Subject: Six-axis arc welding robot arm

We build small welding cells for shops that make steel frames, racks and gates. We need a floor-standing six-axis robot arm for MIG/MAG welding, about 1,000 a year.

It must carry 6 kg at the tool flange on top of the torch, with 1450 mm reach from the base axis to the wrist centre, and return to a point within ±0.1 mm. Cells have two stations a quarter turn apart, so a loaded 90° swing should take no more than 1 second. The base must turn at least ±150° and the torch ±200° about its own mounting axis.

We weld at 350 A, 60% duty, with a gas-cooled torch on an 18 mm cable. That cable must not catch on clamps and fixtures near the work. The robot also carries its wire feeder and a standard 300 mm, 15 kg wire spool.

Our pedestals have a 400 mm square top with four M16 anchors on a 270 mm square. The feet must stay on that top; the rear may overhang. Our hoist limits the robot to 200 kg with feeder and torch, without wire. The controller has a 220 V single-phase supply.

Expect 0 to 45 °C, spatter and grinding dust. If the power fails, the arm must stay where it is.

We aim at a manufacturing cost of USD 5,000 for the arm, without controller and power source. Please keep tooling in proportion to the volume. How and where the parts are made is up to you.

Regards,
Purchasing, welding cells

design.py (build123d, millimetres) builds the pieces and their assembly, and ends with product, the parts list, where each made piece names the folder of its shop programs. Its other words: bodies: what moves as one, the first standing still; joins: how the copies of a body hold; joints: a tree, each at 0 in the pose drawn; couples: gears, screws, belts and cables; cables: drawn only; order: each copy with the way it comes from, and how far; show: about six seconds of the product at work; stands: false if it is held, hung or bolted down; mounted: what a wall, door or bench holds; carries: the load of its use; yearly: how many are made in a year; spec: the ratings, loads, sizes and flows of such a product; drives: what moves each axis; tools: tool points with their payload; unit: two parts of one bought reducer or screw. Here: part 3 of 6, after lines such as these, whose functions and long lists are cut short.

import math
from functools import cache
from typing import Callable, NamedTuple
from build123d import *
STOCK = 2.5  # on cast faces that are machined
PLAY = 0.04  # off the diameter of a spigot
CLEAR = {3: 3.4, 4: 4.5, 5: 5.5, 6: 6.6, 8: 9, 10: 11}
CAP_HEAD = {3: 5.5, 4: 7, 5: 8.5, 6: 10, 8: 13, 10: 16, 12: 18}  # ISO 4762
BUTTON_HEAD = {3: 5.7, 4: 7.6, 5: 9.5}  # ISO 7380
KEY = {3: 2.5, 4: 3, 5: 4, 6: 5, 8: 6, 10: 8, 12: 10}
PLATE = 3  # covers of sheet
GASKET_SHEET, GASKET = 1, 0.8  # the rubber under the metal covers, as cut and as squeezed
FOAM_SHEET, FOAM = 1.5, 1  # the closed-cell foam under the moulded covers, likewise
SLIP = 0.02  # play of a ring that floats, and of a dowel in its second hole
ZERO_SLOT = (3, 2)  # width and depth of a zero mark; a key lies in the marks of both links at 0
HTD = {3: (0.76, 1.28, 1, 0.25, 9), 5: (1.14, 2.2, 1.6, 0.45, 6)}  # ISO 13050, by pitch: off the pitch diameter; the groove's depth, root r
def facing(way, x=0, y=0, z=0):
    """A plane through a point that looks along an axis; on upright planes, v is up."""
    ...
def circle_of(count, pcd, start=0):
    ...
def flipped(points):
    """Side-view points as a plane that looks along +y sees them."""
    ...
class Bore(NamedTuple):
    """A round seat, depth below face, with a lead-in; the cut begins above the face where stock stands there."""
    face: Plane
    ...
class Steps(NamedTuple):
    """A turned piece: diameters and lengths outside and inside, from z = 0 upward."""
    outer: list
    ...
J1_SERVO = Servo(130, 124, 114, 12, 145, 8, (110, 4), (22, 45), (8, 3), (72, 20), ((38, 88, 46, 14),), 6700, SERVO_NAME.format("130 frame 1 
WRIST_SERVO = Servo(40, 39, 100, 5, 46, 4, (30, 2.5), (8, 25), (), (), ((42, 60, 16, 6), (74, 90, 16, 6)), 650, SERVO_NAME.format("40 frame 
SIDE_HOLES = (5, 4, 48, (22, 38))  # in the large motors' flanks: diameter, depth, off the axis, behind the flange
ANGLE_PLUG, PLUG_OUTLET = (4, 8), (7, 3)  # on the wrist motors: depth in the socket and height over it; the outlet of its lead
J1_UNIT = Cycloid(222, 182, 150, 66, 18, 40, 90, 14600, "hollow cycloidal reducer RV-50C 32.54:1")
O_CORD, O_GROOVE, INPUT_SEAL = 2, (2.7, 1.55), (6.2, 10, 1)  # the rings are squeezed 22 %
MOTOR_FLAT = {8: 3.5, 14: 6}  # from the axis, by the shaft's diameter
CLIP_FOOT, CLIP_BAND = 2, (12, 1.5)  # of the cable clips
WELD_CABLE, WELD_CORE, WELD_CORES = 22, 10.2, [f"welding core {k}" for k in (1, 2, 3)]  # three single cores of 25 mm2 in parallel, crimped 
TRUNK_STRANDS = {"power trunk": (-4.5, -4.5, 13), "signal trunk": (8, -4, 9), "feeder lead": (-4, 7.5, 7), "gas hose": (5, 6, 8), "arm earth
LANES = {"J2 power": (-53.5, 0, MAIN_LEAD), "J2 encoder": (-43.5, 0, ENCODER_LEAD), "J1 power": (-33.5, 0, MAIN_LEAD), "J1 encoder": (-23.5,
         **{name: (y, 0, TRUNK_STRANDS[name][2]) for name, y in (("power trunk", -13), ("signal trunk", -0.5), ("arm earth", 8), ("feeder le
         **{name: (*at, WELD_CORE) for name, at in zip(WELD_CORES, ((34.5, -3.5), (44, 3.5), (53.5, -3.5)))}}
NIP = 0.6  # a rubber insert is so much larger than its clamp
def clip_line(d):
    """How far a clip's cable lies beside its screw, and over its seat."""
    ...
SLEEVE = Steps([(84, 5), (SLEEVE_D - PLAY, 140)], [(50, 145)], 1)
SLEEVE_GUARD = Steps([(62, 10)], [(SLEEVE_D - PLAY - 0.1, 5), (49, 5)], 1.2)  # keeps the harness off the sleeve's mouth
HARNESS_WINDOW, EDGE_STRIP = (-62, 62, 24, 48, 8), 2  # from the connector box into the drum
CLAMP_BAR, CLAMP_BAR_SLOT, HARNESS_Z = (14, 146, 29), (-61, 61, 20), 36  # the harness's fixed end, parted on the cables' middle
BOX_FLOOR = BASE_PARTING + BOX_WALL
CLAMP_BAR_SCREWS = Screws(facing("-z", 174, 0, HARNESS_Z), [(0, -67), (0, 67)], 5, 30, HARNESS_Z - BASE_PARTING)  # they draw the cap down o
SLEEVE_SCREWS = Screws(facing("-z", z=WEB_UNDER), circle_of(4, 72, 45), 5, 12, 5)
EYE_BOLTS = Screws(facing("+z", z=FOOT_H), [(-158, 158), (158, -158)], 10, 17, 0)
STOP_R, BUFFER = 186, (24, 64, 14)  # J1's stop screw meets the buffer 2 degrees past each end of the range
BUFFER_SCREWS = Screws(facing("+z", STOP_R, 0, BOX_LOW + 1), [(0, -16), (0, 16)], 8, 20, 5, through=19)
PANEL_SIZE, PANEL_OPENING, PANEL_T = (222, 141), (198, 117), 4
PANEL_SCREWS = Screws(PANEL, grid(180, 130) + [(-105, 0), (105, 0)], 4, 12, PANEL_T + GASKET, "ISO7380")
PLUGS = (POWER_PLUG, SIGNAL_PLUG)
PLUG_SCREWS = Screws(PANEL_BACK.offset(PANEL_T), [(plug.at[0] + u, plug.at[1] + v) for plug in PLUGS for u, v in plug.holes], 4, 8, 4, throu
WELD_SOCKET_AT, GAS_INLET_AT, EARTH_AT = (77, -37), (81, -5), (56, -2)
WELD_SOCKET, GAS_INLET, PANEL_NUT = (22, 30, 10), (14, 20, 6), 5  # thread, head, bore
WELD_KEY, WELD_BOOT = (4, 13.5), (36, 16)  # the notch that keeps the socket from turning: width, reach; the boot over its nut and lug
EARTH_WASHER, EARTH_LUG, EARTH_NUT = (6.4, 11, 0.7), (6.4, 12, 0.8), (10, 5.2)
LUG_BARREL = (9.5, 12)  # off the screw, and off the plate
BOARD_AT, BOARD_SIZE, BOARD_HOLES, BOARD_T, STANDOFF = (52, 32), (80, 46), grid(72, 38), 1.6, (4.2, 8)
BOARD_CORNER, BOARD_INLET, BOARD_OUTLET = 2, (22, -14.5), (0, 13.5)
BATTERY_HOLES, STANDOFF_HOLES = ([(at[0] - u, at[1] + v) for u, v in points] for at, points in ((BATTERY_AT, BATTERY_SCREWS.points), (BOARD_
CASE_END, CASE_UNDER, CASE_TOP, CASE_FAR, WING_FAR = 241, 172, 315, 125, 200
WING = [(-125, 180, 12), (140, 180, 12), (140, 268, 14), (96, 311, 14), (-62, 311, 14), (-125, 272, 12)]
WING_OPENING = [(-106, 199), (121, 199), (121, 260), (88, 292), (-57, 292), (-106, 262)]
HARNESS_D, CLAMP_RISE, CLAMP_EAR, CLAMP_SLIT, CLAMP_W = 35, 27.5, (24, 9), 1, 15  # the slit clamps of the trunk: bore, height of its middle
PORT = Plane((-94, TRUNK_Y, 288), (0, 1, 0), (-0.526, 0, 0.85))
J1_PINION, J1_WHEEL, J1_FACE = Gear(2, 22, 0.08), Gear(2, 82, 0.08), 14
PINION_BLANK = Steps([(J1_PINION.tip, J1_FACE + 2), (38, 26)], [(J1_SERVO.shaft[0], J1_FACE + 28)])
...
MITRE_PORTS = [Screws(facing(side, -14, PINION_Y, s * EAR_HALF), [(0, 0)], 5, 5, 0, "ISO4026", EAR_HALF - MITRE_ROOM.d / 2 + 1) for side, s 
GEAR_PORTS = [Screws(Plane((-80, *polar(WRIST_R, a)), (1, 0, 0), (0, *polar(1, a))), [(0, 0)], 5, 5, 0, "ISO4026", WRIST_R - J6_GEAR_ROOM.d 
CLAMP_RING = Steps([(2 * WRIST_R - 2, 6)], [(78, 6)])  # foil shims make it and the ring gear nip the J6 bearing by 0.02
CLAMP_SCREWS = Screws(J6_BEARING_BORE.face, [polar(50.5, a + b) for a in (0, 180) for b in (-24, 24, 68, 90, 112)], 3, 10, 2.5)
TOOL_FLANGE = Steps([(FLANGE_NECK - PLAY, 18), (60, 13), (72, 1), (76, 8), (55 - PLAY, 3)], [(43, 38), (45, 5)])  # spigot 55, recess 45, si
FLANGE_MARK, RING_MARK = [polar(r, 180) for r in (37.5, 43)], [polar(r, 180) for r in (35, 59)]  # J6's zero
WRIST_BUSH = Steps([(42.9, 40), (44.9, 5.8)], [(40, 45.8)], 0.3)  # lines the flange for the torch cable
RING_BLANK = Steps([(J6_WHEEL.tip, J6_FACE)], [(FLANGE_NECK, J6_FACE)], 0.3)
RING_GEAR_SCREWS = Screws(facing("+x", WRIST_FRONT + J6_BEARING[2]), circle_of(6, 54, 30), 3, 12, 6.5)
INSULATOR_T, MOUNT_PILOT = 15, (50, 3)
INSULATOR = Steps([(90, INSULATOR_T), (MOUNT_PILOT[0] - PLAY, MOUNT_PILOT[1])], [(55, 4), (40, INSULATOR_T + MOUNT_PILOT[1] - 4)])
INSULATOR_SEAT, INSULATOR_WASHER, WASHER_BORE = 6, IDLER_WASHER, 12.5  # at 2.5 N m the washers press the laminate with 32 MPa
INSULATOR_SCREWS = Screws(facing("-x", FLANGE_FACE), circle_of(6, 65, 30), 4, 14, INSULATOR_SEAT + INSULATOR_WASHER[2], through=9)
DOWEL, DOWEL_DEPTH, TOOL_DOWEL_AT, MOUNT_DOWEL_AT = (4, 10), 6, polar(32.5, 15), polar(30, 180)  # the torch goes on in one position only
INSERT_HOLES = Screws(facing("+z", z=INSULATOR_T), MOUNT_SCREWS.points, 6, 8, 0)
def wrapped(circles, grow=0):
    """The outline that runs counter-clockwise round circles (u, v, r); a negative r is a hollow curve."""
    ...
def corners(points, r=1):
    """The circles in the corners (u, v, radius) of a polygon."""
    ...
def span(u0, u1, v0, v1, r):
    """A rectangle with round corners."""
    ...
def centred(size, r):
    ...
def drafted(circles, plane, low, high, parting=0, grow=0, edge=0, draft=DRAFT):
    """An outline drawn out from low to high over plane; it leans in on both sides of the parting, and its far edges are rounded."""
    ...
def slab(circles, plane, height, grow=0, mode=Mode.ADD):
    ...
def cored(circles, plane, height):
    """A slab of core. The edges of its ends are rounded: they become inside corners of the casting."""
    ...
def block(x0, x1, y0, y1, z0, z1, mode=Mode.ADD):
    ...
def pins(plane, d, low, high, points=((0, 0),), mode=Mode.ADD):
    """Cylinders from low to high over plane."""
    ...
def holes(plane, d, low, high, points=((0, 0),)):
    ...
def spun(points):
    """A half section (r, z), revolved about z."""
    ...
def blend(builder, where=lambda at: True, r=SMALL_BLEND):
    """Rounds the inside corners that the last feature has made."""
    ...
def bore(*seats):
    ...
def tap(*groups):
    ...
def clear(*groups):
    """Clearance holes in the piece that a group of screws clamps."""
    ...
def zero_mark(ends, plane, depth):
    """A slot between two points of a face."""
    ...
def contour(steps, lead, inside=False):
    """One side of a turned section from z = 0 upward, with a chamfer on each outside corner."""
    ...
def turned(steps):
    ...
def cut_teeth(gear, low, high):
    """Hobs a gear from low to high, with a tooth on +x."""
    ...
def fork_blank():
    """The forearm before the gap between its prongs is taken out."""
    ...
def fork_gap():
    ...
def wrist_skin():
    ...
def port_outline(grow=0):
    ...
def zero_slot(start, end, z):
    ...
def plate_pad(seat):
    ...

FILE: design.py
@cache
def fork_cores():
    with BuildPart() as tunnel:
        pins(Plane.YZ, 2 * TUNNEL_R, -400, FORK_FLANGE - 5)
        block(-410, -270, -60, 60, TUNNEL_ROOF, 60, Mode.SUBTRACT)
        pins(Plane.YZ, GUIDE_BORE.d - 2 * STOCK, FORK_FLANGE - 9, FORK_REAR + 25)
        slab(span(*LEAD_WINDOW), Plane.XY.offset(20), 25)
        inner, outer, floor = FLANGE_RECESS
        add(Plane.YZ * spun([(inner + 3, floor), (outer - 3, floor), (outer, floor + 3), (outer, FORK_REAR + 25), (0, FORK_REAR + 25), (0, FORK_REAR + STOCK), (inner, FORK_REAR + STOCK), (inner, floor + 3)]))
    with BuildPart() as room:
        cored(corners(MOTOR_ROOM), facing("-y", y=HUMP_INNER), 2 * HUMP_INNER)
        for seat in (J5_MOTOR, J6_MOTOR):
            slab(span(*MOTOR_WINDOW), seat.offset(-MOTOR_SEAT), 80)
        slab(span(-FORK_WINDOW[0] / 2, FORK_WINDOW[0] / 2, -FORK_WINDOW[1] / 2, FORK_WINDOW[1] / 2, 4), FORK_JUNCTION.offset(-12), 24)
    pockets = []
    for s, seats in ((1, [J5_MOTOR]), (-1, [J6_MOTOR])):
        floor = Plane((0, s * PRONG_FLOOR, 0), (1, 0, 0), (0, -1, 0))
        with BuildPart() as pocket:
            cored([(x, z, r - PRONG_WALL - 1) for x, z, r in PRONG], floor.offset(-45 * (s > 0)), 45)
            holes(floor, 12, -FORK_SIDE + PRONG_FLOOR - STOCK - 0.5, FORK_SIDE - PRONG_FLOOR + STOCK + 0.5, COVER_POINTS)
            for seat in seats:
                extrude(floor * wrapped(plate_pad(seat), 1), 1 + STOCK, dir=(0, s, 0), mode=Mode.SUBTRACT)
            if s < 0:
                holes(IDLER, IDLER_PAD.d - 2, -2, STOCK)
                block(-760, J5_X + TIP_RELIEF + PRONG_WALL, -TIP_FLOOR, -FORK_GAP, -90, 90, Mode.SUBTRACT)
            else:
                holes(facing("+y", J5_X), 2 * TIP_R, 60, J5_FLANGE_Y + STOCK)
        pockets.append(pocket.part)
    with BuildPart() as axis:
        pins(facing("+y", J5_X), J5_BORE.d - 2 * STOCK, 40, 80)
        pins(facing("-y", J5_X), 58, 70, 90)
    return [fork_gap(), tunnel.part, room.part, *pockets, *axis.solids()]


def make_forearm():
    with BuildPart() as fork:
        add(fork_blank())
        for core in fork_cores():
            add(core, mode=Mode.SUBTRACT)
        for s in (1, -1):
            block(-760, -240, *sorted((s * FORK_SIDE, s * 110)), -70, 130, Mode.SUBTRACT)
        holes(Plane.YZ, 2 * ZERO_LUG[2] + 4, FORK_REAR, FORK_REAR + 5)
        zero_slot(FORK_REAR - ZERO_LUG[0] + 4, FORK_REAR + 3, 0)
        for seat, s in ((J5_MOTOR, 1), (J6_MOTOR, -1)):
            extrude(facing("-y", y=s * MOTOR_SEAT) * wrapped(plate_pad(seat), 2), 5, dir=(0, s, 0), mode=Mode.SUBTRACT)
        bore(J4_RING_PILOT, BUSH_SEAT, GUIDE_BORE, J5_SEAT, J5_BORE, IDLER_PAD, J5_BEARING_BORE, IDLER_WINDOW, FORK_ZERO_HOLE, FORK_EARTH_SEAT)
        tap(J4_RING_SCREWS, NEAR_COVER_SCREWS, FAR_COVER_SCREWS, J5_PLATE_SCREWS, J6_PLATE_SCREWS, IDLER_SCREWS, J5_CASE_SCREWS, FORK_JUNCTION_SCREWS, FORK_EARTH)
    return fork.part


@cache
def wrist_cores():
    return [Plane.YZ * spun([(0, WRIST_FRONT - 25), (42, WRIST_FRONT - 25), (42, -87.5), (36, -87.5), (36, -75.5), (20, -75.5), (20, -50), (0, -50)])]


def make_wrist_body():
    with BuildPart() as wrist:
        add(wrist_skin())
        add(wrist_cores(), mode=Mode.SUBTRACT)
        block(WRIST_FRONT - 5, WRIST_FRONT, -60, 60, -60, 60, Mode.SUBTRACT)
        block(-50, 40, NEAR_EAR[0] - 5, NEAR_EAR[0], -40, 40, Mode.SUBTRACT)
        block(EAR_FACE_END, 40, FAR_EAR[1], FAR_EAR[1] + 5, -40, 40, Mode.SUBTRACT)
        block(EAR_REAR, 40, -80, 0, -40, 40, Mode.SUBTRACT)
        bore(J6_BEARING_BORE, J6_GEAR_ROOM, J6_SEAL_BORE, J6_TUBE_BORE, PINION_POCKET, MITRE_ROOM, PINION_BORE, TRUNNION_BORE, J5_PILOT)
        block(PLUG_FACE_END, 40, NEAR_EAR[1], 0, -40, 40, Mode.SUBTRACT)
        bore(WRIST_ZERO_HOLE)
        clear(J5_OUTPUT_SCREWS, BEARING_PLUG_SCREWS)
        holes(BEARING_PLUG_SCREWS.face, CAP_HEAD[BEARING_PLUG_SCREWS.d] + 0.5, BEARING_PLUG_SCREWS.grip, 60, BEARING_PLUG_SCREWS.points)
        tap(CLAMP_SCREWS, TRUNNION_SCREWS, CAP_SCREWS, SLEEVE_LOCK, *MITRE_PORTS, *GEAR_PORTS)
    return wrist.part


# ================================================================ moulded covers
def cover_shapes(far):
    """A forearm cover on its rim, z outward: the body, its hollow, the recesses of its screws, and the feet under them."""
    mirror_v = lambda points: [(p[0], -p[1], *p[2:]) for p in points][::-1] if far else points
    outline, lean = mirror_v(PRONG), math.tan(math.radians(COVER_DRAFT))
    recesses, feet = [], []
    with BuildPart() as hollow:
        add(drafted(outline, Plane.XY, 0, COVER_H - COVER_WALL, grow=-1 - COVER_WALL, draft=COVER_DRAFT))
        for (u, v), way in zip(COVER_POINTS, COVER_NOTCHES):
            at = Plane.XY.shift_origin((u, -v if far else v, 0)).rotated((0, 0, -way if far else way))
            add(drafted([(0, 0, 5.8), (14, 0, 5.8)], at, 0, COVER_H, draft=-COVER_DRAFT), mode=Mode.SUBTRACT)
            blend(hollow, lambda middle: 1 < middle.Z < COVER_H - COVER_WALL - 1, COVER_WALL)  # where the boss meets the rim
            recesses.append(drafted([(0, 0, 3.4), (14, 0, 3.4)], at.offset(COVER_FLOOR), 0, COVER_H, draft=-COVER_DRAFT))
            slot = [(at.origin.X + s * COVER_SLOT[1], at.origin.Y, COVER_SLOT[0] / 2) for s in (-1, 1)]
            recesses.append(extrude(Pos(0, 0, -FOAM) * wrapped(slot), FOAM + COVER_FLOOR + 1, mode=Mode.PRIVATE))
            feet.append(drafted([(0, 0, COVER_FOOT / 2)], at, -FOAM, 0, draft=COVER_DRAFT))
        fillet(hollow.faces().sort_by(Axis.Z)[-1].edges(), COVER_EDGE - COVER_WALL)
    return drafted(outline, Plane.XY, 0, COVER_H, grow=-1, edge=COVER_EDGE, draft=COVER_DRAFT), hollow.part, recesses, feet


def fork_cover(far):
    body, hollow, recesses, feet = cover_shapes(far)
    with BuildPart() as cover:
        add([body, *feet])
        add([hollow, *recesses], mode=Mode.SUBTRACT)
    return cover.part


def make_near_forearm_cover():
    return fork_cover(False)


def make_far_forearm_cover():
    return fork_cover(True)


# ================================================================ plates and bent sheet
def make_connector_plate():
    with BuildPart() as plate:
        slab(centred(PANEL_SIZE, 12), Plane.XY, PANEL_T)
        for plug in PLUGS:
            with Locations(plug.at):
                Box(*plug.cut, 3 * PANEL_T, mode=Mode.SUBTRACT)
        for d, points in ((CLEAR[4], PANEL_SCREWS.points), (WELD_SOCKET[0] + 0.4, [WELD_SOCKET_AT]), (GAS_INLET[0] + 0.4, [GAS_INLET_AT]), (4, PLUG_SCREWS.points), (CLEAR[6], [EARTH_AT]),
                          (3, BATTERY_HOLES), (STANDOFF[0], STANDOFF_HOLES)):
            holes(Plane.XY, d, -1, PANEL_T + 1, points)
        with Locations(WELD_SOCKET_AT):
            Box(*WELD_KEY, 3 * PANEL_T, align=(Align.CENTER, Align.MAX, Align.CENTER), mode=Mode.SUBTRACT)
    return plate.part


def make_turret_top_cover():
    with BuildPart() as cover:
        slab(corners(TOP_COVER), Plane.XY, PLATE)
        holes(Plane.XY, CLEAR[4], -1, PLATE + 1, TOP_SCREWS.points)
    return cover.part


def make_turret_side_cover():
    with BuildPart() as cover:
        slab(corners(flipped(WING)), Plane.XY, PLATE, grow=-3.5)
        holes(Plane.XY, CLEAR[4], -1, PLATE + 1, WING_SCREWS.points)
        holes(Plane.XY, WELD_OUTLET_D, -1, PLATE + 1, flipped([WELD_OUTLET]))
        holes(Plane.XY, CLEAR[5], -1, PLATE + 1, flipped([tuple(TRUNK_CLAMP_SCREW.face.origin)[::2]]))
    return cover.part

def make_elbow_ring():
    with BuildPart() as ring:
        pins(Plane.XY, RING_D, 0, PLATE)
        holes(Plane.XY, RING_GROMMET, -1, PLATE + 1)
        holes(Plane.XY, CLEAR[4], -1, PLATE + 1, RING_SCREWS.points)
        holes(Plane.XY, TIE_HOLE, -1, PLATE + 1, RING_TIES)
    return ring.part


def make_elbow_side_cover():
    with BuildPart() as cover:
        slab(centred(SIDE_SIZE, 14), Plane.XY, PLATE)
        holes(Plane.XY, SIDE_GROMMET, -1, PLATE + 1, [SIDE_INLET])
        holes(Plane.XY, CLEAR[4], -1, PLATE + 1, SIDE_SCREWS.points + JUNCTION_SCREWS.points)
        holes(Plane.XY, TIE_HOLE, -1, PLATE + 1, SIDE_TIES)
        holes(Plane.XY, CLEAR[COVER_EARTH.d], -1, PLATE + 1, COVER_EARTH.points)
    return cover.part


def make_j4_belt_cover():
    with BuildPart() as cover:
        slab(BELT_CASE_OUTLINE, Plane.XY, J4_COVER_T)
        for d, points in ((GUIDE_COLLAR.outer[0][0] + 0.3, [(0, 0)]), (CLEAR[4], J4_COVER_SCREWS.points), (3, COLLAR_SCREWS.points)):
            holes(Plane.XY, d, -1, J4_COVER_T + 1, points)
    return cover.part


def make_wrist_cap():
    with BuildPart() as cap:
        slab(span(*CAP_OUTLINE), Plane.XY, PLATE)
        holes(Plane.XY, CLEAR[3], -1, PLATE + 1, CAP_SCREWS.points)
    return cap.part


def make_motor_plate():
    with BuildPart() as plate:
        slab(corners(MOTOR_PLATE), Plane.XY, MOTOR_PLATE_T)
        holes(Plane.XY, WRIST_SERVO.spigot[0] + 0.3, -1, MOTOR_PLATE_T + 1)
        holes(Plane.XY, WRIST_SERVO.screw, -1, MOTOR_PLATE_T + 1, MOTOR_HOLES)
        for u, v in MOTOR_SLOTS:  # to tension the belt
            slab([(u - 2, v, CLEAR[4] / 2), (u + 2, v, CLEAR[4] / 2)], Plane.XY, MOTOR_PLATE_T, mode=Mode.SUBTRACT)
    return plate.part


def make_j4_nut_bar():
    width, t = NUT_BAR
    with BuildPart() as bar:
        slab([(*at, width / 2) for at in NUT_BAR_HOLES], Plane.XY, t)
        holes(Plane.XY, J4_MOTOR_SCREWS.d, -1, t + 1, NUT_BAR_HOLES)
        holes(Plane.XY, NUT_BAR_RELIEF, -1, t + 1)  # the pulley passes when the motor is changed
    return bar.part


def bend(t, r, length):
    """A quarter bend that leaves the sheet z = 0 to t at x = 0 and turns up; it runs along y, centred."""
    with BuildPart() as corner:
        pins(facing("-y", z=r + t), 2 * (r + t), -length / 2, length / 2)
        holes(facing("-y", z=r + t), 2 * r, -length, length)
        block(0, r + t, -length, length, 0, r + t, Mode.INTERSECT)
    return corner.part


def bracket_flange():
    """One flange in side view, from the end of its bend."""
    (start, step, end), (low, high) = BRACKET_X, BRACKET_H
    return [(start, 2 * PLATE), (end, 2 * PLATE), (end, high), (step + high - low, high), (step, low), (start, low)]


def make_feeder_bracket():
    start, _, end = BRACKET_X
    web = BRACKET_W / 2 - 2 * PLATE
    with BuildPart() as bracket:
        block(start, end, -web, web, 0, PLATE)
        for s in (1, -1):
            add(Pos((start + end) / 2, s * web) * Rot(0, 0, s * 90) * bend(PLATE, PLATE, end - start))
            with BuildSketch(facing("-y", y=s * (BRACKET_W - PLATE) / 2)):
                Polygon(*bracket_flange(), align=None)
            extrude(amount=PLATE / 2, both=True)
        for x in SLOT_X:  # the feeder settles along the torch cable
            slab([(x - 8, SLOT_Z, CLEAR[5] / 2), (x + 8, SLOT_Z, CLEAR[5] / 2)], facing("-y", y=BRACKET_W), 2 * BRACKET_W, mode=Mode.SUBTRACT)
        holes(Plane.XY, CLEAR[6], -1, PLATE + 1, BRACKET_SCREWS.points)
        holes(Plane.XY, VALVE_SCREWS.d, -1, PLATE + 1, VALVE_HOLES)
        holes(Plane.XY, BRACKET_DOWEL[0] + SLIP, -1, PLATE + 1, BRACKET_DOWELS[:1])
        with BuildSketch(), Locations(BRACKET_DOWELS[1]):
            SlotCenterToCenter(*DOWEL_SLOT)
        extrude(amount=PLATE, mode=Mode.SUBTRACT)
    return bracket.part


def make_spool_post():
    w, h, wall = POST_SECTION
    with BuildPart() as post:
        slab(span(-w / 2, w / 2, 0, h, 2 * wall), Plane.XY, POST_LENGTH)
        slab(span(-w / 2, w / 2, 0, h, 2 * wall), Plane.XY, POST_LENGTH, -wall, Mode.SUBTRACT)
        holes(facing("-y"), CLEAR[6], -h - 1, 0, POST_HOLES)
        holes(facing("-y"), CAP_HEAD[6] + 1, -wall - 1, 1, POST_HOLES)
    return post.part


def make_post_plate():
    width, length, t = POST_PLATE
    with BuildPart() as plate:
        slab(span(-width / 2, width / 2, 0, length, 2), Plane.XY, t)
        holes(Plane.XY, CLEAR[6] + 0.4, -1, t + 1, POST_HOLES)
    return plate.part


def head_flange_edge():
    """From top to bottom: the height, and how far the flange stands out there."""
    half, (short, tall), (out, high) = HEAD_SIZE[1] / 2, HEAD_FLANGE, HEAD_TOE
    return [(half, short), (high - half, tall), (high - half, tall + out), (-half, tall + out)]


def make_spool_head():
    """It lies face down; its flange stands up beside the post."""
    width, height = HEAD_SIZE
    edge = HEAD_EDGE
    with BuildPart() as head:
        block(edge - width + HEAD_BEND, edge, -height / 2, height / 2, 0, HEAD_T)
        add(Pos(edge, 0) * bend(HEAD_T, HEAD_BEND, height))
        with BuildSketch(Plane.YZ.offset(edge + HEAD_BEND)):
            Polygon((-height / 2, HEAD_T + HEAD_BEND), (height / 2, HEAD_T + HEAD_BEND), *[(v, HEAD_T + leg) for v, leg in head_flange_edge()], align=None)
        extrude(amount=HEAD_T)
        holes(Plane.XY, 6, -1, HEAD_T + 1, head_holes())
        holes(Plane.XY, SPINDLE_D, -1, HEAD_T + 1)
    return head.part


def head_holes():
    return flipped(circle_of(3, SPOOL_PCD, 80 + POST_LEAN))


def guide_plate():
    return [(0, 0, HUB_PLATE_D / 2), (62, -GUIDE_W / 2 - 40, -40), (GUIDE_REACH, -GUIDE_W / 2 + 1, 1), (GUIDE_REACH, GUIDE_W / 2 - 1, 1), (62, GUIDE_W / 2 + 40, -40)]


def guide_tab():
    return corners([(-GUIDE_W / 2, -10, 1), (GUIDE_W / 2, -10, 1), (GUIDE_W / 2, 20, 30), (32, GUIDE_TAB - 14, 6), (18, GUIDE_TAB, 6), (-18, GUIDE_TAB, 6), (-32, GUIDE_TAB - 14, 6), (-GUIDE_W / 2, 20, 30)])


def make_guide_arm():
    root = GUIDE_REACH - GUIDE_T - GUIDE_BEND
    with BuildPart() as arm:
        slab(guide_tab(), Plane.YZ.offset(GUIDE_REACH - GUIDE_T), GUIDE_T)
        slab(guide_plate(), Plane.XY, GUIDE_T)
        block(root, GUIDE_REACH + 5, -GUIDE_W, GUIDE_W, -20, GUIDE_T + GUIDE_BEND, Mode.SUBTRACT)
        add(Pos(root, 0) * bend(GUIDE_T, GUIDE_BEND, GUIDE_W))
        holes(Plane.YZ, GUIDE_EYE[1], root, GUIDE_REACH + 1, [(0, GUIDE_EYE[0])])  # takes the wire conduit
        holes(Plane.YZ, CLEAR[4], root, GUIDE_REACH + 1, EYE_HOLES)
        holes(Plane.XY, CLEAR[6], -1, GUIDE_T + 1, GUIDE_HOLES)
        holes(Plane.XY, SPINDLE_D, -1, GUIDE_T + 1)
    return arm.part


def make_guide_gusset():
    foot, height, t = GUSSET
    with BuildPart() as gusset:
        with BuildSketch():
            Polygon((-foot, 0), (-6, 0), (0, 6), (0, height), (-5, height), (-foot, 5), align=None)
        extrude(amount=t)
    return gusset.part


def make_hub_plate():
    with BuildPart() as plate:
        pins(Plane.XY, HUB_PLATE_D, 0, HUB_PLATE_T)
        holes(Plane.XY, CLEAR[6], -1, HUB_PLATE_T + 1, circle_of(12, SPOOL_PCD, 80))
        holes(Plane.XY, SPINDLE_D, -1, HUB_PLATE_T + 1)  # for the spool's spindle
    return plate.part


def make_guard_disc():
    with BuildPart() as disc:
        pins(Plane.XY, 2 * (GUARD_R - GUARD_T) - 0.1, 0, GUARD_T)
        holes(Plane.XY, 52, -1, GUARD_T + 1)
        holes(Plane.XY, CLEAR[6], -1, GUARD_T + 1, GUARD_SCREWS.points)
    return disc.part


def make_guard_band():
    with BuildPart() as band:
        with BuildSketch(Plane.XZ):
            with Locations((GUARD_R - GUARD_T, 0)):
                Rectangle(GUARD_T, GUARD_W, align=Align.MIN)
        revolve(axis=Axis.Z, revolution_arc=GUARD_TO - GUARD_FROM)
    return band.part


def make_battery_board():
    with BuildPart() as board:
        slab(span(-BOARD_SIZE[0] / 2, BOARD_SIZE[0] / 2, -BOARD_SIZE[1] / 2, BOARD_SIZE[1] / 2, BOARD_CORNER), Plane.XY, BOARD_T)
        holes(Plane.XY, 3.2, -1, BOARD_T + 1, BOARD_HOLES)
    return board.part


# ================================================================ gaskets, at the thickness of their sheet
def gasket(outline, opening, group, grow=0):
    with BuildPart() as sheet:
        slab(outline, Plane.XY, GASKET_SHEET, grow)
        slab(opening, Plane.XY, GASKET_SHEET, mode=Mode.SUBTRACT)
        holes(Plane.XY, CLEAR[group.d], -1, GASKET_SHEET + 1, group.points)
    return sheet.part


def make_connector_gasket():
    return gasket(centred(PANEL_SIZE, 12), centred(PANEL_OPENING, 6), PANEL_SCREWS)


def make_turret_top_gasket():
    return gasket(corners(TOP_COVER), corners(TOP_OPENING), TOP_SCREWS)


def make_turret_side_gasket():
    return gasket(corners(flipped(WING)), corners(flipped(WING_OPENING), 6), WING_SCREWS, -3.5)


def make_elbow_ring_gasket():
    return gasket([(0, 0, RING_D / 2)], [(0, 0, RING_OPENING / 2)], RING_SCREWS)


def make_elbow_side_gasket():
    return gasket(centred(SIDE_SIZE, 14), span(*SIDE_OPENING), SIDE_SCREWS)


def make_j4_belt_gasket():
    return gasket(BELT_CASE_OUTLINE, BELT_ROOM, J4_COVER_SCREWS)


def make_wrist_cap_gasket():
    return gasket(span(*CAP_OUTLINE), [(0, 0, MITRE_ROOM.d / 2)], CAP_SCREWS)


def make_forearm_gasket():
    with BuildPart() as sheet:
        slab(PRONG, Plane.XY, FOAM_SHEET)
        slab(PRONG, Plane.XY, FOAM_SHEET, -PRONG_WALL - 1, Mode.SUBTRACT)
        pins(Plane.XY, 12, 0, FOAM_SHEET, COVER_POINTS)
        slab(PRONG, Plane.XY, FOAM_SHEET, -0.5, Mode.INTERSECT)
        holes(Plane.XY, COVER_FOOT + 0.2, -1, FOAM_SHEET + 1, COVER_POINTS)
    return sheet.part


# ================================================================ turned pieces
def counterbored(group, top, seat, points=None):
    """Clearance holes along z, with the heads sunk from top to seat."""
    holes(Plane.XY, CLEAR[group.d], -1, 200, points or group.points)
    holes(Plane.XY, CAP_HEAD[group.d] + (0.5 if group.d < 4 else 1), *sorted((seat, top)), points or group.points)


def tooth_band(steps, pulley):
    """Where the teeth of a pulley begin and end along its axis."""
    k = [d for d, _ in steps.outer].index(pulley.d)
    return sum(h for _, h in steps.outer[:k]), sum(h for _, h in steps.outer[:k + 1])


def cut_grooves(steps, pulley):
    """The HTD grooves of a pulley, with a tooth on +x."""
    (root, low, high, end), (z0, z1), tip = pulley.flank(), tooth_band(steps, pulley), HTD[pulley.pitch][3]
    other = lambda p: Vector(p.X, -p.Y)
    with BuildSketch(Plane.XY.offset(z0), mode=Mode.PRIVATE) as groove:
        with BuildLine():
            ThreePointArc(low, root, other(low))
            Line(low, high)
            Line(other(low), other(high))
            RadiusArc(high, end, -tip)
            RadiusArc(other(high), other(end), tip)
            Polyline(end, end + Vector(0.6, 0), other(end) + Vector(0.6, 0), other(end))
        make_face()
    with PolarLocations(0, pulley.teeth, 180 / pulley.teeth):
        add(Solid.extrude(groove.sketch.face(), (0, 0, z1 - z0)), mode=Mode.SUBTRACT)


def grooved(steps, pulley, grub):
    with BuildPart() as wheel:
        add(turned(steps))
        cut_grooves(steps, pulley)
        tap(grub.screws)
    return wheel.part


def make_sleeve_guard():
    return turned(SLEEVE_GUARD)


def make_cable_sleeve():
    with BuildPart() as sleeve:
        add(turned(SLEEVE))
        holes(Plane.XY, CLEAR[5], -1, 6, SLEEVE_SCREWS.points)
    return sleeve.part


def make_j1_centre_gear():
    with BuildPart() as gear:
        add(turned(WHEEL_BLANK))
        cut_teeth(J1_WHEEL, -1, J1_FACE + 1)
        counterbored(J1_WHEEL_SCREWS, J1_FACE, J1_WHEEL_SCREWS.grip)
    return gear.part


def make_j1_pinion():
    width = J1_SERVO.key[0]
    with BuildPart() as gear:
        add(turned(PINION_BLANK))
        cut_teeth(J1_PINION, -1, J1_FACE + 2)
        block(0, J1_KEYWAY, -width / 2, width / 2, -1, PINION_BLANK.length + 1, Mode.SUBTRACT)  # DIN 6885 keyway
        tap(J1_PINION_GRUB.screws)
    return gear.part


def make_j4_drive_tube():
    with BuildPart() as tube:
        add(turned(DRIVE_TUBE))
        holes(Plane.XY, CLEAR[3], -1, 5, J4_TUBE_SCREWS.points)
        block(TUBE_FLAT[0], 40, -20, 20, *TUBE_FLAT[1:], Mode.SUBTRACT)
    return tube.part


def make_j4_tube_pulley():
    return grooved(J4_BIG_PULLEY, J4_DRIVEN, J4_BIG_GRUB)


def make_j4_motor_pulley():
    return grooved(J4_SMALL_PULLEY, J4_DRIVER, J4_SMALL_GRUB)


def make_j5_motor_pulley():
    return grooved(J5_SMALL_PULLEY, J5_DRIVER, J5_SMALL_GRUB)


def make_j5_reducer_pulley():
    return grooved(J5_BIG_PULLEY, J5_DRIVEN, J5_BIG_GRUB)


def make_j6_motor_pulley():
    return grooved(J6_SMALL_PULLEY, J6_DRIVER, J6_SMALL_GRUB)


def make_j6_wrist_pulley():
    with BuildPart() as wheel:
        add(turned(J6_BIG_PULLEY))
        cut_grooves(J6_BIG_PULLEY, J6_WRIST)
        counterbored(PULLEY_SCREWS, J6_BIG_PULLEY.length, PULLEY_RECESS + PULLEY_SCREWS.grip)
    return wheel.part


def make_small_pulley_flange():
    return turned(SMALL_RIM)


def make_j5_pulley_flange():
    return turned(J5_RIM)


def make_j6_pulley_flange():
    return turned(J6_RIM)


def make_j4_tube_shroud():
    return turned(SHROUD)


def make_guide_tube():
    d, wall, length = GUIDE_TUBE
    with BuildPart() as tube:
        pins(Plane.XY, d, 0, length)
        holes(Plane.XY, d - 2 * wall, 0, length)
    return tube.part


def make_guide_collar():
    with BuildPart() as collar:
        add(turned(GUIDE_COLLAR))
        holes(Plane.XY, CLEAR[3], 5, 9, COLLAR_SCREWS.points)
    return collar.part


def seat_slots():
    return [[(u + du, v + dv) for du, dv in circle_of(2, 2 * IDLER_SHIFT, IDLER_WAY)] for u, v in IDLER_SCREWS.points]


def make_intermediate_seat():
    with BuildPart() as seat:
        add(turned(IDLER_SEAT))
        for ends in seat_slots():
            slab([(*at, CLEAR[4] / 2) for at in ends], Plane.XY.offset(IDLER_SEAT.outer[0][1]), IDLER_SCREWS.grip, mode=Mode.SUBTRACT)
    return seat.part


def make_intermediate_shaft():
    with BuildPart() as shaft:
        add(turned(IDLER_SHAFT))
        for pulley in (J6_DRIVEN, J6_IDLER):
            cut_grooves(IDLER_SHAFT, pulley)
        holes(Plane.XY, IDLER_ACCESS, IDLER_SHAFT.outer[0][1], IDLER_SHAFT.length, IDLER_SCREWS.points)  # the key reaches the seat's screws through these
        tap(IDLER_END_SCREW)
    return shaft.part


def make_short_spacer():
    return turned(SHORT_SPACER)


def make_long_spacer():
    return turned(LONG_SPACER)


def make_forearm_wear_bush():
    return turned(FOREARM_BUSH)


def make_wrist_wear_bush():
    return turned(WRIST_BUSH)


def make_trunnion():
    with BuildPart() as trunnion:
        add(turned(TRUNNION))
        counterbored(TRUNNION_SCREWS, TRUNNION.length, TRUNNION.outer[0][1] + TRUNNION_SCREWS.grip)
    return trunnion.part


def make_cross_shaft():
    with BuildPart() as shaft:
        add(turned(CROSS_SHAFT))
        block(SHAFT_FLAT, 5, -5, 5, -1, CROSS_FLAT, Mode.SUBTRACT)
        tap(SHAFT_END_SCREW, PULLEY_SCREWS)
    return shaft.part


def make_journal_sleeve():
    return turned(JOURNAL_SLEEVE)


PLUG_HOLES = BEARING_PLUG_SCREWS._replace(face=facing("+z", z=BEARING_PLUG.length))


def make_bearing_plug():
    with BuildPart() as plug:
        add(turned(BEARING_PLUG))
        bore(PLUG_SEAT, PLUG_ROOM)
        holes(Plane.XY, PLUG_HOLES.d, 0, BEARING_PLUG.length, PLUG_HOLES.points)
    return plug.part


def make_pinion_sleeve():
    with BuildPart() as sleeve:
        add(turned(PINION_SLEEVE))
        bore(SLEEVE_SEAT)
        holes(SLEEVE_SEAT.face, SLEEVE_LIP, -PINION_SLEEVE.length, 0)
        holes(Plane.XY, 3, 0, PINION_SLEEVE.outer[0][1], SLEEVE_NOTCHES)
    return sleeve.part


def make_j6_pinion_shaft():
    with BuildPart() as shaft:
        add(turned(PINION_SHAFT))
        cut_teeth(J6_PINION, PINION_SHAFT.length - PINION_SHAFT.outer[-1][1], PINION_SHAFT.length + 1)
        block(SHAFT_FLAT, 5, -5, 5, -1, GEAR_FLAT, Mode.SUBTRACT)
        tap(SHAFT_END_SCREW)
    return shaft.part


def make_j6_ring_gear():
    with BuildPart() as gear:
        add(turned(RING_BLANK))
        cut_teeth(J6_WHEEL, -1, J6_FACE + 1)
        counterbored(RING_GEAR_SCREWS, J6_FACE, RING_GEAR_SCREWS.grip)
    return gear.part


FLANGE_GEAR_HOLES = RING_GEAR_SCREWS._replace(face=facing("-z", z=TOOL_FLANGE.outer[0][1]))
FLANGE_TOOL_HOLES = INSULATOR_SCREWS._replace(face=facing("+z", z=TOOL_FLANGE.length - TOOL_FLANGE.outer[-1][1]))
FLANGE_DOWEL_HOLE = Bore(FLANGE_TOOL_HOLES.face.shift_origin((*TOOL_DOWEL_AT, FLANGE_TOOL_HOLES.face.origin.Z)), DOWEL[0], DOWEL_DEPTH, 0)
INSULATOR_DOWEL_HOLES = (Bore(facing("-z", *TOOL_DOWEL_AT), DOWEL[0] + SLIP, DOWEL[1] - DOWEL_DEPTH + 0.5, 0), Bore(facing("+z", *MOUNT_DOWEL_AT, INSULATOR_T), DOWEL[0], DOWEL_DEPTH, 0))


def make_tool_flange():
    with BuildPart() as flange:
        add(turned(TOOL_FLANGE))
        tap(FLANGE_GEAR_HOLES, FLANGE_TOOL_HOLES)
        bore(FLANGE_DOWEL_HOLE)
        zero_mark(FLANGE_MARK, FLANGE_TOOL_HOLES.face, DOWEL_DEPTH)
    return flange.part


def make_bearing_clamp_ring():
    with BuildPart() as ring:
        add(turned(CLAMP_RING))
        counterbored(CLAMP_SCREWS, CLAMP_RING.length, CLAMP_SCREWS.grip)
        zero_mark(RING_MARK, Plane.XY.offset(CLAMP_RING.length), ZERO_SLOT[1])
    return ring.part

def make_insulating_flange():
    with BuildPart() as flange:
        add(turned(INSULATOR))
        holes(Plane.XY, CLEAR[INSULATOR_SCREWS.d], -1, INSULATOR_T, INSULATOR_SCREWS.points)
        holes(Plane.XY, WASHER_BORE, INSULATOR_SEAT, INSULATOR.length, INSULATOR_SCREWS.points)
        tap(INSERT_HOLES)
        bore(*INSULATOR_DOWEL_HOLES)
    return flange.part


# ================================================================ bought parts
def socket(d, top, depth):
    with BuildSketch(Plane.XY.offset(top)) as key:
        RegularPolygon(d / 2, 6, major_radius=False)
    extrude(key.sketch, -depth, mode=Mode.SUBTRACT)


@cache
def screw(kind, d, length):
    tip = [(0, -length), (d / 2 - 0.12 * min(d, 5), -length), (d / 2, 0.12 * min(d, 5) - length), (d / 2, 0)]
    with BuildPart() as part:
        if kind == "ISO4762":
            add(spun(tip + [(CAP_HEAD[d] / 2, 0), (CAP_HEAD[d] / 2, 0.9 * d), (CAP_HEAD[d] / 2 - 0.1 * d, d), (0, d)]))
            socket(KEY[d], d, 0.55 * d)
        elif kind == "ISO7380":
            add(spun(tip + [(BUTTON_HEAD[d] / 2, 0), (BUTTON_HEAD[d] / 2, 0.1 * d), (0.72 * d, 0.37 * d), (0.4 * d, 0.55 * d), (0, 0.55 * d)]))
            socket(0.62 * d, 0.55 * d, 0.33 * d)
        else:
            add(spun(tip + [(0, 0)]))
            socket(d / 2, 0, 0.39 * length)
    return part.part


@cache
def ring(bore_d, outside, width):
    """A washer or a standoff, standing on z = 0."""
    return spun([(bore_d / 2, 0), (outside / 2, 0), (outside / 2, width), (bore_d / 2, width)])


@cache
def bearing(size, outer):
    d, outside, width = size
    race = d + 0.325 * (outside - d)
    return turned(Steps([(outside if outer else race, width)], [(race + 0.04 if outer else d, width)], 0.3))


def large_bearing(size, outer):
    """The rings interlock where the balls or rollers run."""
    d, outside, width = size
    r, track = (d + outside) / 4 - 0.5 + 0.03 * outer, (outside - d) / 10
    return spun([(r, 0), (r, width / 2 - track), (r + track, width / 2), (r, width / 2 + track), (r, width), *contour([(outside if outer else d, width)], 0.5, not outer)[::-1]])


def lip_seal(shaft, outside, width):
    r, rim, t = shaft / 2, outside / 2, min(1.5, (outside - shaft) / 8)
    return spun([(r + t, 0), (rim, 0), (rim, width), (rim - t, width), (rim - t, t), (r + 1.6 * t, t), (r + 1.3 * t, width - 0.6 * t), (r - 0.1, width - t)])


def o_ring(mean_d):
    with BuildPart() as part:
        Torus(mean_d / 2, O_CORD / 2)
    return part.part


def servo_room(servo):
    """The half width of the body's arms, the stator's diameter, and where stator, brake and encoder begin and end behind the flange."""
    arm = servo.pcd / 2 * math.sqrt(0.5) - CAP_HEAD[servo.screw] / 2 - servo.frame / 35
    whole = servo.length + (servo.cap[1] if servo.cap else 0)
    first = servo.flange + 2
    return arm, min(servo.body - 6, 2 * math.floor(arm * math.sqrt(2) - 1.5)), (first, first + 0.42 * whole), (first + 0.44 * whole, first + 0.6 * whole), (first + 0.6 * whole + 5, whole - 4)


@cache
def servo_housing(servo):
    """The flange is z = 0, the shaft points to +z and the sockets to +x."""
    arm, stator_d, _, brake, encoder = servo_room(servo)
    with BuildPart() as housing:
        with BuildSketch():
            Rectangle(servo.frame, servo.frame)
            Circle(servo.pcd / 2 + CAP_HEAD[servo.screw] / 2 + servo.frame / 45, mode=Mode.INTERSECT)
        extrude(amount=-servo.flange)
        with BuildSketch():
            RectangleRounded(servo.body, 2 * arm, servo.frame / 40)
            RectangleRounded(2 * arm, servo.body, servo.frame / 40)
        extrude(amount=-servo.length)
        pins(Plane.XY, servo.spigot[0] - PLAY, 0, servo.spigot[1])
        if servo.cap:
            pins(Plane.XY, servo.cap[0], -servo.length - servo.cap[1], -servo.length)
            fillet(housing.edges().sort_by(Axis.Z)[0], 3)
            pins(Plane.XY, servo.cap[0] + 4, -servo.length - 2, -servo.length)
            for side in (1, -1):
                holes(Plane((0, side * arm, 0), (1, 0, 0), (0, side, 0)), SIDE_HOLES[0], -SIDE_HOLES[1], 1, [(SIDE_HOLES[2], side * back) for back in SIDE_HOLES[3]])
        for start, end, width, height in servo.sockets:
            slab(span(-width / 2, width / 2, -end, -start, 1.5), facing("+x", servo.body / 2 - 1), height + 1)
            slab(span(-width / 2, width / 2, -end, -start, 1.5), facing("+x", servo.body / 2 - 1), 3, grow=1)
            if not servo.cap:
                mouth = ANGLE_PLUG[0] if servo is WRIST_SERVO else 1
                slab(span(-width / 2, width / 2, -end, -start, 3), facing("+x", servo.body / 2 + height - mouth), mouth, -2, Mode.SUBTRACT)
        holes(Plane.XY, CLEAR[servo.screw], -servo.flange, 0, circle_of(4, servo.pcd, 45))
        holes(Plane.XY, stator_d, -brake[1], -servo.flange - 2)
        holes(Plane.XY, 0.6 * stator_d, -encoder[1], -encoder[0])
        holes(Plane.XY, servo.shaft[0] + 0.05, -encoder[0], servo.spigot[1])
    return housing.part


def plug_outlet(k):
    """Where the lead leaves a wrist motor's plug: the power lead toward the flange, the encoder's toward the rear."""
    start, end, _, height = WRIST_SERVO.sockets[k]
    return facing("-z" if k else "+z", WRIST_SERVO.body / 2 + height + ANGLE_PLUG[1] / 2, 0, -end if k else -start)


def angle_plug(k):
    start, end, width, height = WRIST_SERVO.sockets[k]
    mouth = facing("+x", WRIST_SERVO.body / 2 + height)
    with BuildPart() as plug:
        slab(span(-width / 2, width / 2, -end, -start, 3), mouth.offset(-ANGLE_PLUG[0]), ANGLE_PLUG[0], -1.95)  # its seal is tight in the socket
        slab(span(-width / 2, width / 2, -end, -start, 1.5), mouth, ANGLE_PLUG[1])
        pins(plug_outlet(k), PLUG_OUTLET[0], 0, PLUG_OUTLET[1])
    return plug.part


@cache
def servo_stator(servo):
    _, d, (start, end), *_ = servo_room(servo)
    with BuildPart() as stator:
        pins(Plane.XY, d, -end, -start)
        holes(Plane.XY, 0.6 * d + 1, -end, -start)
        holes(Plane.XY, 0.09 * d, -end, -start, circle_of(12, 0.76 * d))
    return stator.part


@cache
def servo_rotor(servo):
    _, d, (start, end), _, encoder = servo_room(servo)
    with BuildPart() as rotor:
        pins(Plane.XY, servo.shaft[0], 2 - encoder[1], servo.shaft[1])
        pins(Plane.XY, 0.6 * d, -end, -start - 0.2)
        if servo.key:
            block(0, servo.shaft[0] / 2 + servo.key[1], -servo.key[0] / 2, servo.key[0] / 2, 0.3 * servo.shaft[1], servo.shaft[1] - 3)
            holes(Plane.XY, 6, servo.shaft[1] - 14, servo.shaft[1])
        else:
            block(MOTOR_FLAT[servo.shaft[0]], 10, -10, 10, 0.2 * servo.shaft[1], servo.shaft[1], Mode.SUBTRACT)
    return rotor.part


@cache
def servo_brake(servo):
    _, d, _, (start, end), _ = servo_room(servo)
    return spun([(servo.shaft[0] / 2 + 0.3, -end), (0.46 * d, -end), (0.46 * d, -start), (servo.shaft[0] / 2 + 0.3, -start)])


@cache
def servo_encoder(servo):
    _, d, _, _, (start, end) = servo_room(servo)
    return spun([(servo.shaft[0] / 2 + 0.3, 1 - end), (0.28 * d, 1 - end), (0.28 * d, -start), (servo.shaft[0] / 2 + 0.3, -start)])


def race(unit, play):
    """The carrier's side from the input face to the output: it runs in two angular contact bearings."""
    r = unit.carrier_d / 2 + play
    return [(r, 0), (r, 12 + play), (r - 4, 16 + play), (r - 4, unit.length - 24 - play), (r, unit.length - 20 - play)]


def case_seal(unit):
    return unit.body_d - O_GROOVE[1], unit.flange_from - 6


def carrier_seal(unit):
    """On J1 the ring lies inside the screws. On J2 and J3 they stand among the grease ways, so these faces also take flange sealant."""
    return 102 if unit is J1_UNIT else unit.carrier_d - 8, unit.length - O_GROOVE[1] / 2


def cycloid_case(unit, bolts):
    """z runs from the input face to the output face."""
    body, flange, end, (_, seal) = (unit.body_d - PLAY) / 2, unit.flange_d / 2, unit.length - 6, case_seal(unit)
    groove = [(body, seal + O_GROOVE[0] / 2), (body - O_GROOVE[1], seal + O_GROOVE[0] / 2), (body - O_GROOVE[1], seal - O_GROOVE[0] / 2), (body, seal - O_GROOVE[0] / 2)]
    with BuildPart() as case:
        add(spun(race(unit, 0.03) + [(unit.carrier_d / 2 + 0.03, end), (body, end), (body, unit.flange_to), (flange, unit.flange_to), (flange, unit.flange_from), (body, unit.flange_from), *groove, (body, 1), (body - 1, 0)]))
        holes(Plane.XY, CLEAR[bolts.d], unit.flange_from, unit.flange_to, bolts.points)
    return case.part


def j1_input_race(play):
    """The centre gear's hub runs in a ball bearing in the carrier."""
    r = J1_UNIT.input_d / 2 + play
    return [(r, 16 - play), (r + 4, 20 - play), (r + 4, 24 + play), (r, 28 + play), (r, 30 + 3 * play)]


def cycloid_carrier(unit, bolts, cranks=()):
    r, (seal, _), hollow = (unit.carrier_d - PLAY) / 2, carrier_seal(unit), unit is J1_UNIT
    groove = [(seal / 2 + s * O_GROOVE[0] / 2, unit.length - deep) for s, deep in ((1, 0), (1, O_GROOVE[1]), (-1, O_GROOVE[1]), (-1, 0))]
    inside = [(33, unit.length), (33, 30.09), *j1_input_race(0.03)[::-1]] if hollow else [(unit.input_d / 2 + 0.03, unit.length)]
    with BuildPart() as carrier:
        add(spun(race(unit, -PLAY / 2) + [(r, unit.length - 1), (r - 1, unit.length), *groove, *inside, (unit.input_d / 2 + 0.03, 0)]))
        holes(Plane.XY, bolts.d, unit.length - bolts.tap_depth, unit.length, bolts.points)
        if cranks:
            holes(Plane.XY, 14, unit.length - 12, unit.length, cranks)
    return carrier.part


def input_start(servo, motor, origin):
    """Where the input gear begins, and where the motor's shaft ends in it."""
    flange = motor.origin.Y - origin.origin.Y
    return flange + servo.spigot[1] + 1, flange + servo.shaft[1]


def cycloid_input(unit, servo, motor, origin):
    start, end = input_start(servo, motor, origin)
    with BuildPart() as gear:
        pins(Plane.XY, unit.input_d, start, 52)
        holes(Plane.XY, servo.shaft[0] + 0.02, start, end)
        block(0, servo.shaft[0] / 2 + servo.key[1] + 0.3, -servo.key[0] / 2, servo.key[0] / 2, start, end, Mode.SUBTRACT)
        holes(Plane.XY, CLEAR[6], end, 52)
        holes(Plane.XY, 12, end + 6, 52)
    return gear.part


def j1_input():
    with BuildPart() as sleeve:
        add(spun([(30, -6), (32 - PLAY / 2, -6), (32 - PLAY / 2, -3), (J1_UNIT.input_d / 2, -3), *j1_input_race(0), (30, 30)]))
        holes(Plane.XY, 5, -3, J1_WHEEL_SCREWS.tap_depth - 3, J1_WHEEL_SCREWS.points)
    return sleeve.part


def j4_unit(part):
    """z is the forearm's x."""
    front, rear = J4_RING_X
    rollers = lambda r: [(r, front + 8), (r + 4, front + 12), (r, front + 16)]
    cam = lambda r: [(r, J4_SEAT - 18), (r + 3, J4_SEAT - 15), (r + 3, J4_SEAT - 9), (r, J4_SEAT - 6)]
    fixed, tube = (J4_PILOT.d - PLAY) / 2, DRIVE_TUBE.inner[1][0] / 2
    with BuildPart() as unit:
        if part == "output":
            outside = (J4_RING_PILOT.d - PLAY) / 2
            add(spun([(tube, front), (tube, front + 2.8), (fixed + 0.03, front + 2.8), *rollers(fixed + 0.03), (fixed + 0.03, rear), (outside, rear), (outside, front)]))
            holes(Plane.XY, CLEAR[5], front, rear, J4_RING_SCREWS.points)
        elif part == "case":
            add(spun([(fixed, front + 3), *rollers(fixed), (fixed, J4_SEAT), (31.03, J4_SEAT), *cam(31.03)[::-1], (31.03, front + 3)]))
            holes(Plane.XY, 5, J4_SEAT - J4_FIXED_SCREWS.tap_depth, J4_SEAT, J4_FIXED_SCREWS.points)
        else:
            add(spun([(31, front + 3), *cam(31), (31, J4_SEAT + 2), (37, J4_SEAT + 2), (37, J4_INPUT_END), (26 - PLAY / 2, J4_INPUT_END), (26 - PLAY / 2, J4_INPUT_END + 2), (tube, J4_INPUT_END + 2), (tube, front + 3)]))
            holes(Plane.XY, 3, J4_SEAT + 2, J4_INPUT_END, J4_TUBE_SCREWS.points)
    return unit.part


def j5_unit(part):
    """z is the wrist's y."""
    face, body, top = J5_OUTPUT_SCREWS.face.origin.Y, (J5_BORE.d - PLAY) / 2, J5_FLANGE_Y + J5_CASE_SCREWS.grip
    rollers = lambda r: [(r, J5_BOSS + 1), (r, J5_BOSS + 5), (r + 3, J5_BOSS + 8), (r, J5_BOSS + 11), (r, 62)]
    with BuildPart() as unit:
        if part == "output":
            add(spun([(0, face), ((J5_PILOT.d - PLAY) / 2, face), ((J5_PILOT.d - PLAY) / 2, J5_BOSS + 1), *rollers(25), (0, 62)]))
            holes(Plane.XY, 5, face, face + J5_OUTPUT_SCREWS.tap_depth, J5_OUTPUT_SCREWS.points)
        elif part == "case":
            add(spun([*rollers(25.03), (22, 62.5), (22, 70.1), (4.03, 70.1), (4.03, top), (40, top), (40, J5_FLANGE_Y), (body, J5_FLANGE_Y), (body, J5_BOSS + 1)]))
            holes(Plane.XY, CLEAR[3], J5_FLANGE_Y, top, J5_CASE_SCREWS.points)
        else:
            add(spun([(0, 62.2), (21, 62.2), (21, 70), (WRIST_SHAFT / 2, 70), (WRIST_SHAFT / 2, 90), (0, 90)]))
            block(MOTOR_FLAT[WRIST_SHAFT], 10, -10, 10, top + 2, 90, Mode.SUBTRACT)
    return unit.part


def mitre_gear():
    """The cones meet in the origin and the hub points to +z; a tooth stands on +x."""
    cone, m = MITRE.d * math.sqrt(0.5), MITRE.module
    at = lambda far, high, wide=0: Vector((cone + high) * math.sqrt(0.5), wide, (cone - high) * math.sqrt(0.5)) * far
    thick = lambda high: (math.pi * m / 2 - MITRE.backlash) / 2 - high * math.tan(math.radians(20)) - 0.07 * high ** 2
    flank = [(-1.4 * m, thick(-0.6 * m)), (-0.6 * m, thick(-0.6 * m)), (0, thick(0)), (0.5 * m, thick(0.5 * m)), (m, thick(m))]
    near, heel, toe = 0.7, at(1, -1.25 * m), at(0.7, -1.25 * m)
    tooth = Solid.make_loft([Wire.make_polygon([at(far, h, w) for h, w in flank] + [at(far, h, -w) for h, w in flank[::-1]]) for far in (near + 0.01, 0.99)], True)
    with BuildPart() as gear:
        add(spun([(0, MITRE_FRONT), (toe.X, MITRE_FRONT), (toe.X, toe.Z), (heel.X, heel.Z), (10, heel.Z + 1.4), (10, MITRE_BACK - 1), (5.2, MITRE_BACK - 1), (5.2, MITRE_BACK), (0, MITRE_BACK)]))
        with PolarLocations(0, MITRE.teeth):
            add(tooth)
        holes(Plane.XY, WRIST_SHAFT + 0.02, 0, MITRE_BACK)
        block(SHAFT_FLAT + 0.02, 4.5, -3, 3, MITRE_FRONT, MITRE_FRONT + GEAR_FLAT)
    return gear.part


def belt(first, second, apart, width):
    """It lies on the tips of both pulleys; the first stands on the origin."""
    path, thick = [(0, 0, first.d / 2), (apart, 0, second.d / 2)], 0.4 * first.pitch
    with BuildPart() as band:
        slab(path, Plane.XY, width, thick)
        slab(path, Plane.XY, width, 0.01, Mode.SUBTRACT)
    return band.part


def eye_bolt():
    with BuildPart() as eye:
        pins(Plane.XY, EYE_BOLTS.d, -EYE_BOLTS.length, 0)
        add(spun([(0, 0), (12.5, 0), (12.5, 4), (7, 13), (0, 13)]))
        with Locations(Plane.XZ.shift_origin((0, 0, 30))):
            Torus(17.5, 5)
    return eye.part


def stop_buffer():
    with BuildPart() as buffer:
        slab(span(-BUFFER[0] / 2, BUFFER[0] / 2, -BUFFER[1] / 2, BUFFER[1] / 2, 3), Plane.XY, BUFFER[2])
        counterbored(BUFFER_SCREWS, BUFFER[2], BUFFER_SCREWS.grip)
    return buffer.part


def round_buffer():
    with BuildPart() as buffer:
        add(turned(Steps([J3_BUFFER], [], 1)))
        counterbored(J3_BUFFER_SCREW, J3_BUFFER[1], J3_BUFFER_SCREW.grip)
    return buffer.part


def cable_clip(d):
    """Its screw stands on the origin, and its cable runs along y."""
    (aside_by, height), (width, band) = clip_line(d), CLIP_BAND
    line = facing("-y", -aside_by, 0, height)
    with BuildPart() as clip:
        block(-aside_by, 6, -width / 2, width / 2, 0, CLIP_FOOT)
        pins(line, d + 2 * band - 0.2, -width / 2, width / 2)
        holes(line, d, -width, width)
        holes(Plane.XY, CLEAR[5], 0, CLIP_FOOT)
    return clip.part


def ways_for(leads, low, high, plane=Plane.XY):
    """A hole of its own size for each lead (u, v, diameter)."""
    for u, v, d in leads:
        holes(plane, d, low, high, [(u, v)])


def rubber_insert(d, width, leads):
    """It is split, so that it goes round cables that have their plugs on; the splits are not drawn"""
    with BuildPart() as insert:
        pins(Plane.XY, d, -width / 2, width / 2)
        ways_for(leads, -width, width)
    return insert.part


def clamp_bar(part):
    """It stands on the floor of the connector box, and grips the harness side by side; z = 0 is the middle of the cables."""
    (length, width, height), (near, far, gap), foot, side_on = CLAMP_BAR, CLAMP_BAR_SLOT, BOX_FLOOR - HARNESS_Z, Plane.YZ.offset(-CLAMP_BAR[0] / 2)
    with BuildPart() as bar:
        if part == "insert":
            slab(span(near, far, -gap / 2, gap / 2 + NIP, 2), side_on, length)
            ways_for(LANES.values(), 0, length, side_on)
        else:
            block(-length / 2, length / 2, -width / 2, width / 2, *((foot, 0) if part == "foot" else (0, foot + height)))
            slab(span(near, far, -gap / 2, gap / 2, 2), side_on, length, mode=Mode.SUBTRACT)
            holes(Plane.XY, CLEAR[CLAMP_BAR_SCREWS.d] if part == "foot" else CLAMP_BAR_SCREWS.d, foot, CLAMP_BAR_SCREWS.tap_depth, CLAMP_BAR_SCREWS.points)
    return bar.part


def fork_junction():
    width, height = FORK_WINDOW
    with BuildPart() as body:
        slab(span(-width / 2 - 2, width / 2 + 2, -height / 2 - 2, height / 2 + 2, 4), Plane.XY, PLATE)
        slab([(*at, 5) for at in FORK_JUNCTION_SCREWS.points], Plane.XY, PLATE)
        slab(span(2 - width / 2, width / 2 - 2, 2 - height / 2, height / 2 - 2, 3), Plane.XY.offset(-26), 26)
        holes(Plane.XY, CLEAR[4], 0, PLATE, FORK_JUNCTION_SCREWS.points)
    return body.part


def dowel(size):
    return turned(Steps([size], [], 0.3))


def grommet(hole, t, leads):
    """A split grommet that closes on each of its leads."""
    r, lip = hole / 2, min(2.5, hole / 10)
    with BuildPart() as rubber:
        add(spun([(0, -2), (r + lip, -2), (r + lip, 0), (r, 0), (r, t), (r + 3, t), (r + 2, t + 3), (0, t + 3)]))
        ways_for(leads, -3, t + 4)
    return rubber.part


def blanking_plug():
    r = TIE_HOLE / 2
    return spun([(0, -1.5), (r - 0.3, -1.5), (r + 0.4, 0), (r, 0), (r, PLATE), (r + 1, PLATE), (r + 0.5, PLATE + 0.8), (0, PLATE + 0.8)])


def fork_grommet():
    """It shuts the window between the tunnel and the motor room, and grips both wrist trunks."""
    roof, floor = TUNNEL_ROOF, MOTOR_ROOM[0][1]
    with BuildPart() as rubber:
        slab(span(*LEAD_WINDOW), Plane.XY.offset(roof), floor - roof)
        slab(span(*LEAD_WINDOW), Plane.XY.offset(roof - 2), 2, 1)
        ways_for(FORK_LEADS.values(), roof - 3, floor + 1)
    return rubber.part


def socket_boot():
    """z = 0 is the back of the connector plate. It insulates, and is stretched over the socket's stub."""
    (d, length), stub = WELD_BOOT, WELD_SOCKET[0] / 2 - NIP
    return spun([(d / 2 - 1.5, 0), (d / 2, 0), (d / 2, PANEL_NUT + 3), (stub + 2, length), (WELD_CABLE / 2, length), (WELD_CABLE / 2, 12), (stub, 12), (stub, PANEL_NUT + 1), (d / 2 - 1.5, PANEL_NUT + 1)])


def port_grommet():
    with BuildPart() as port:
        slab(port_outline(), Plane.XY.offset(-7), 8)
        slab(port_outline(3), Plane.XY.offset(0.8), 9)
        block(WING_FAR - PORT.origin.Y, 100, -40, 40, -20, 20, Mode.SUBTRACT)
        ways_for(TRUNK_STRANDS.values(), -10, 12, Plane(PORT.location.inverse() * across_trunk(3, PORT.origin)))
    return port.part


def heavy_connector(plug):
    half, (length, width) = plug.length / 2, plug.cut
    with BuildPart() as body:
        slab(span(-half - 5, half + 5, -21.5, 21.5, 4), Plane.XY, PLUG_SCREWS.grip)
        slab(span(5 - half, half - 5, -21.5, 21.5, 4), Plane.XY, 28)
        block(1 - length / 2, length / 2 - 1, 1 - width / 2, width / 2 - 1, -16, 0)
        slab(span(10.5 - half, half - 10.5, -17, 17, 3), Plane.XY.offset(14), 14, mode=Mode.SUBTRACT)
        for d, points in plug.contacts.items():
            pins(Plane.XY, d, 14, 24, points)
        holes(Plane.XY, CLEAR[4], 0, PLUG_SCREWS.grip, plug.holes)
    return body.part


def hexagon(d, flats, height):
    """A nut or a pillar, standing on z = 0."""
    with BuildPart() as nut:
        with BuildSketch():
            RegularPolygon(flats / 2, 6, major_radius=False)
            Circle(d / 2, mode=Mode.SUBTRACT)
        extrude(amount=height)
    return nut.part


def panel_nut(hole, head, _):
    return hexagon(hole, head - 2, PANEL_NUT)


def earth_lug():
    """A ring terminal whose barrel is bent away from the plate."""
    with BuildPart() as lug:
        slab([(0, 0, EARTH_LUG[1] / 2), (LUG_BARREL[0], 0, 3)], Plane.XY, EARTH_LUG[2])
        pins(Plane.XY, 5, 0, LUG_BARREL[1], [(LUG_BARREL[0], 0)])
        holes(Plane.XY, EARTH_LUG[0], 0, 1)
    return lug.part


def guard_pillar():
    """Its stud clamps the hub plate and the guide arm to the head."""
    with BuildPart() as pillar:
        add(hexagon(GUARD_SCREWS.d, CAP_HEAD[GUARD_SCREWS.d], PILLAR_H))
        pins(Plane.XY, GUARD_SCREWS.d, -PILLAR_STUD, PILLAR_H - GUARD_SCREWS.tap_depth)
    return pillar.part


def edge_strip(window, plane, length, wall):
    """A rubber strip round a cast opening that cables pass."""
    with BuildPart() as strip:
        slab(span(*window), plane, length)
        slab(span(*window), plane, length, -EDGE_STRIP, Mode.SUBTRACT)
        add(wall, mode=Mode.INTERSECT)
    return strip.part


def harness_clamp():
    """A slit collar whose foot lies against the inside of the lower arm; z runs along the harness."""
    (x, y), ear = HARNESS_LINE, HARNESS_SCREWS.face.origin.Y
    with BuildPart() as clamp:
        pins(Plane.XY, HARNESS_D + 5, -CLAMP_W / 2, CLAMP_W / 2, [HARNESS_LINE])
        block(x - 6, CLAMP_X + 7, y, y + CLAMP_RISE, -CLAMP_W / 2, CLAMP_W / 2)
        block(x, CLAMP_X + 7, ear - CLAMP_EAR[1], y, -CLAMP_W / 2, CLAMP_W / 2)
        holes(Plane.XY, HARNESS_D, -CLAMP_W, CLAMP_W, [HARNESS_LINE])
        block(x, CLAMP_X + 8, ear, ear + CLAMP_SLIT, -CLAMP_W, CLAMP_W, Mode.SUBTRACT)
        holes(facing("+y", CLAMP_X), CLEAR[HARNESS_SCREWS.d], y, ARM_OUTER)
        holes(facing("+y", CLAMP_X), HARNESS_SCREWS.d, ear - CLAMP_EAR[1], y)
    return clamp.part
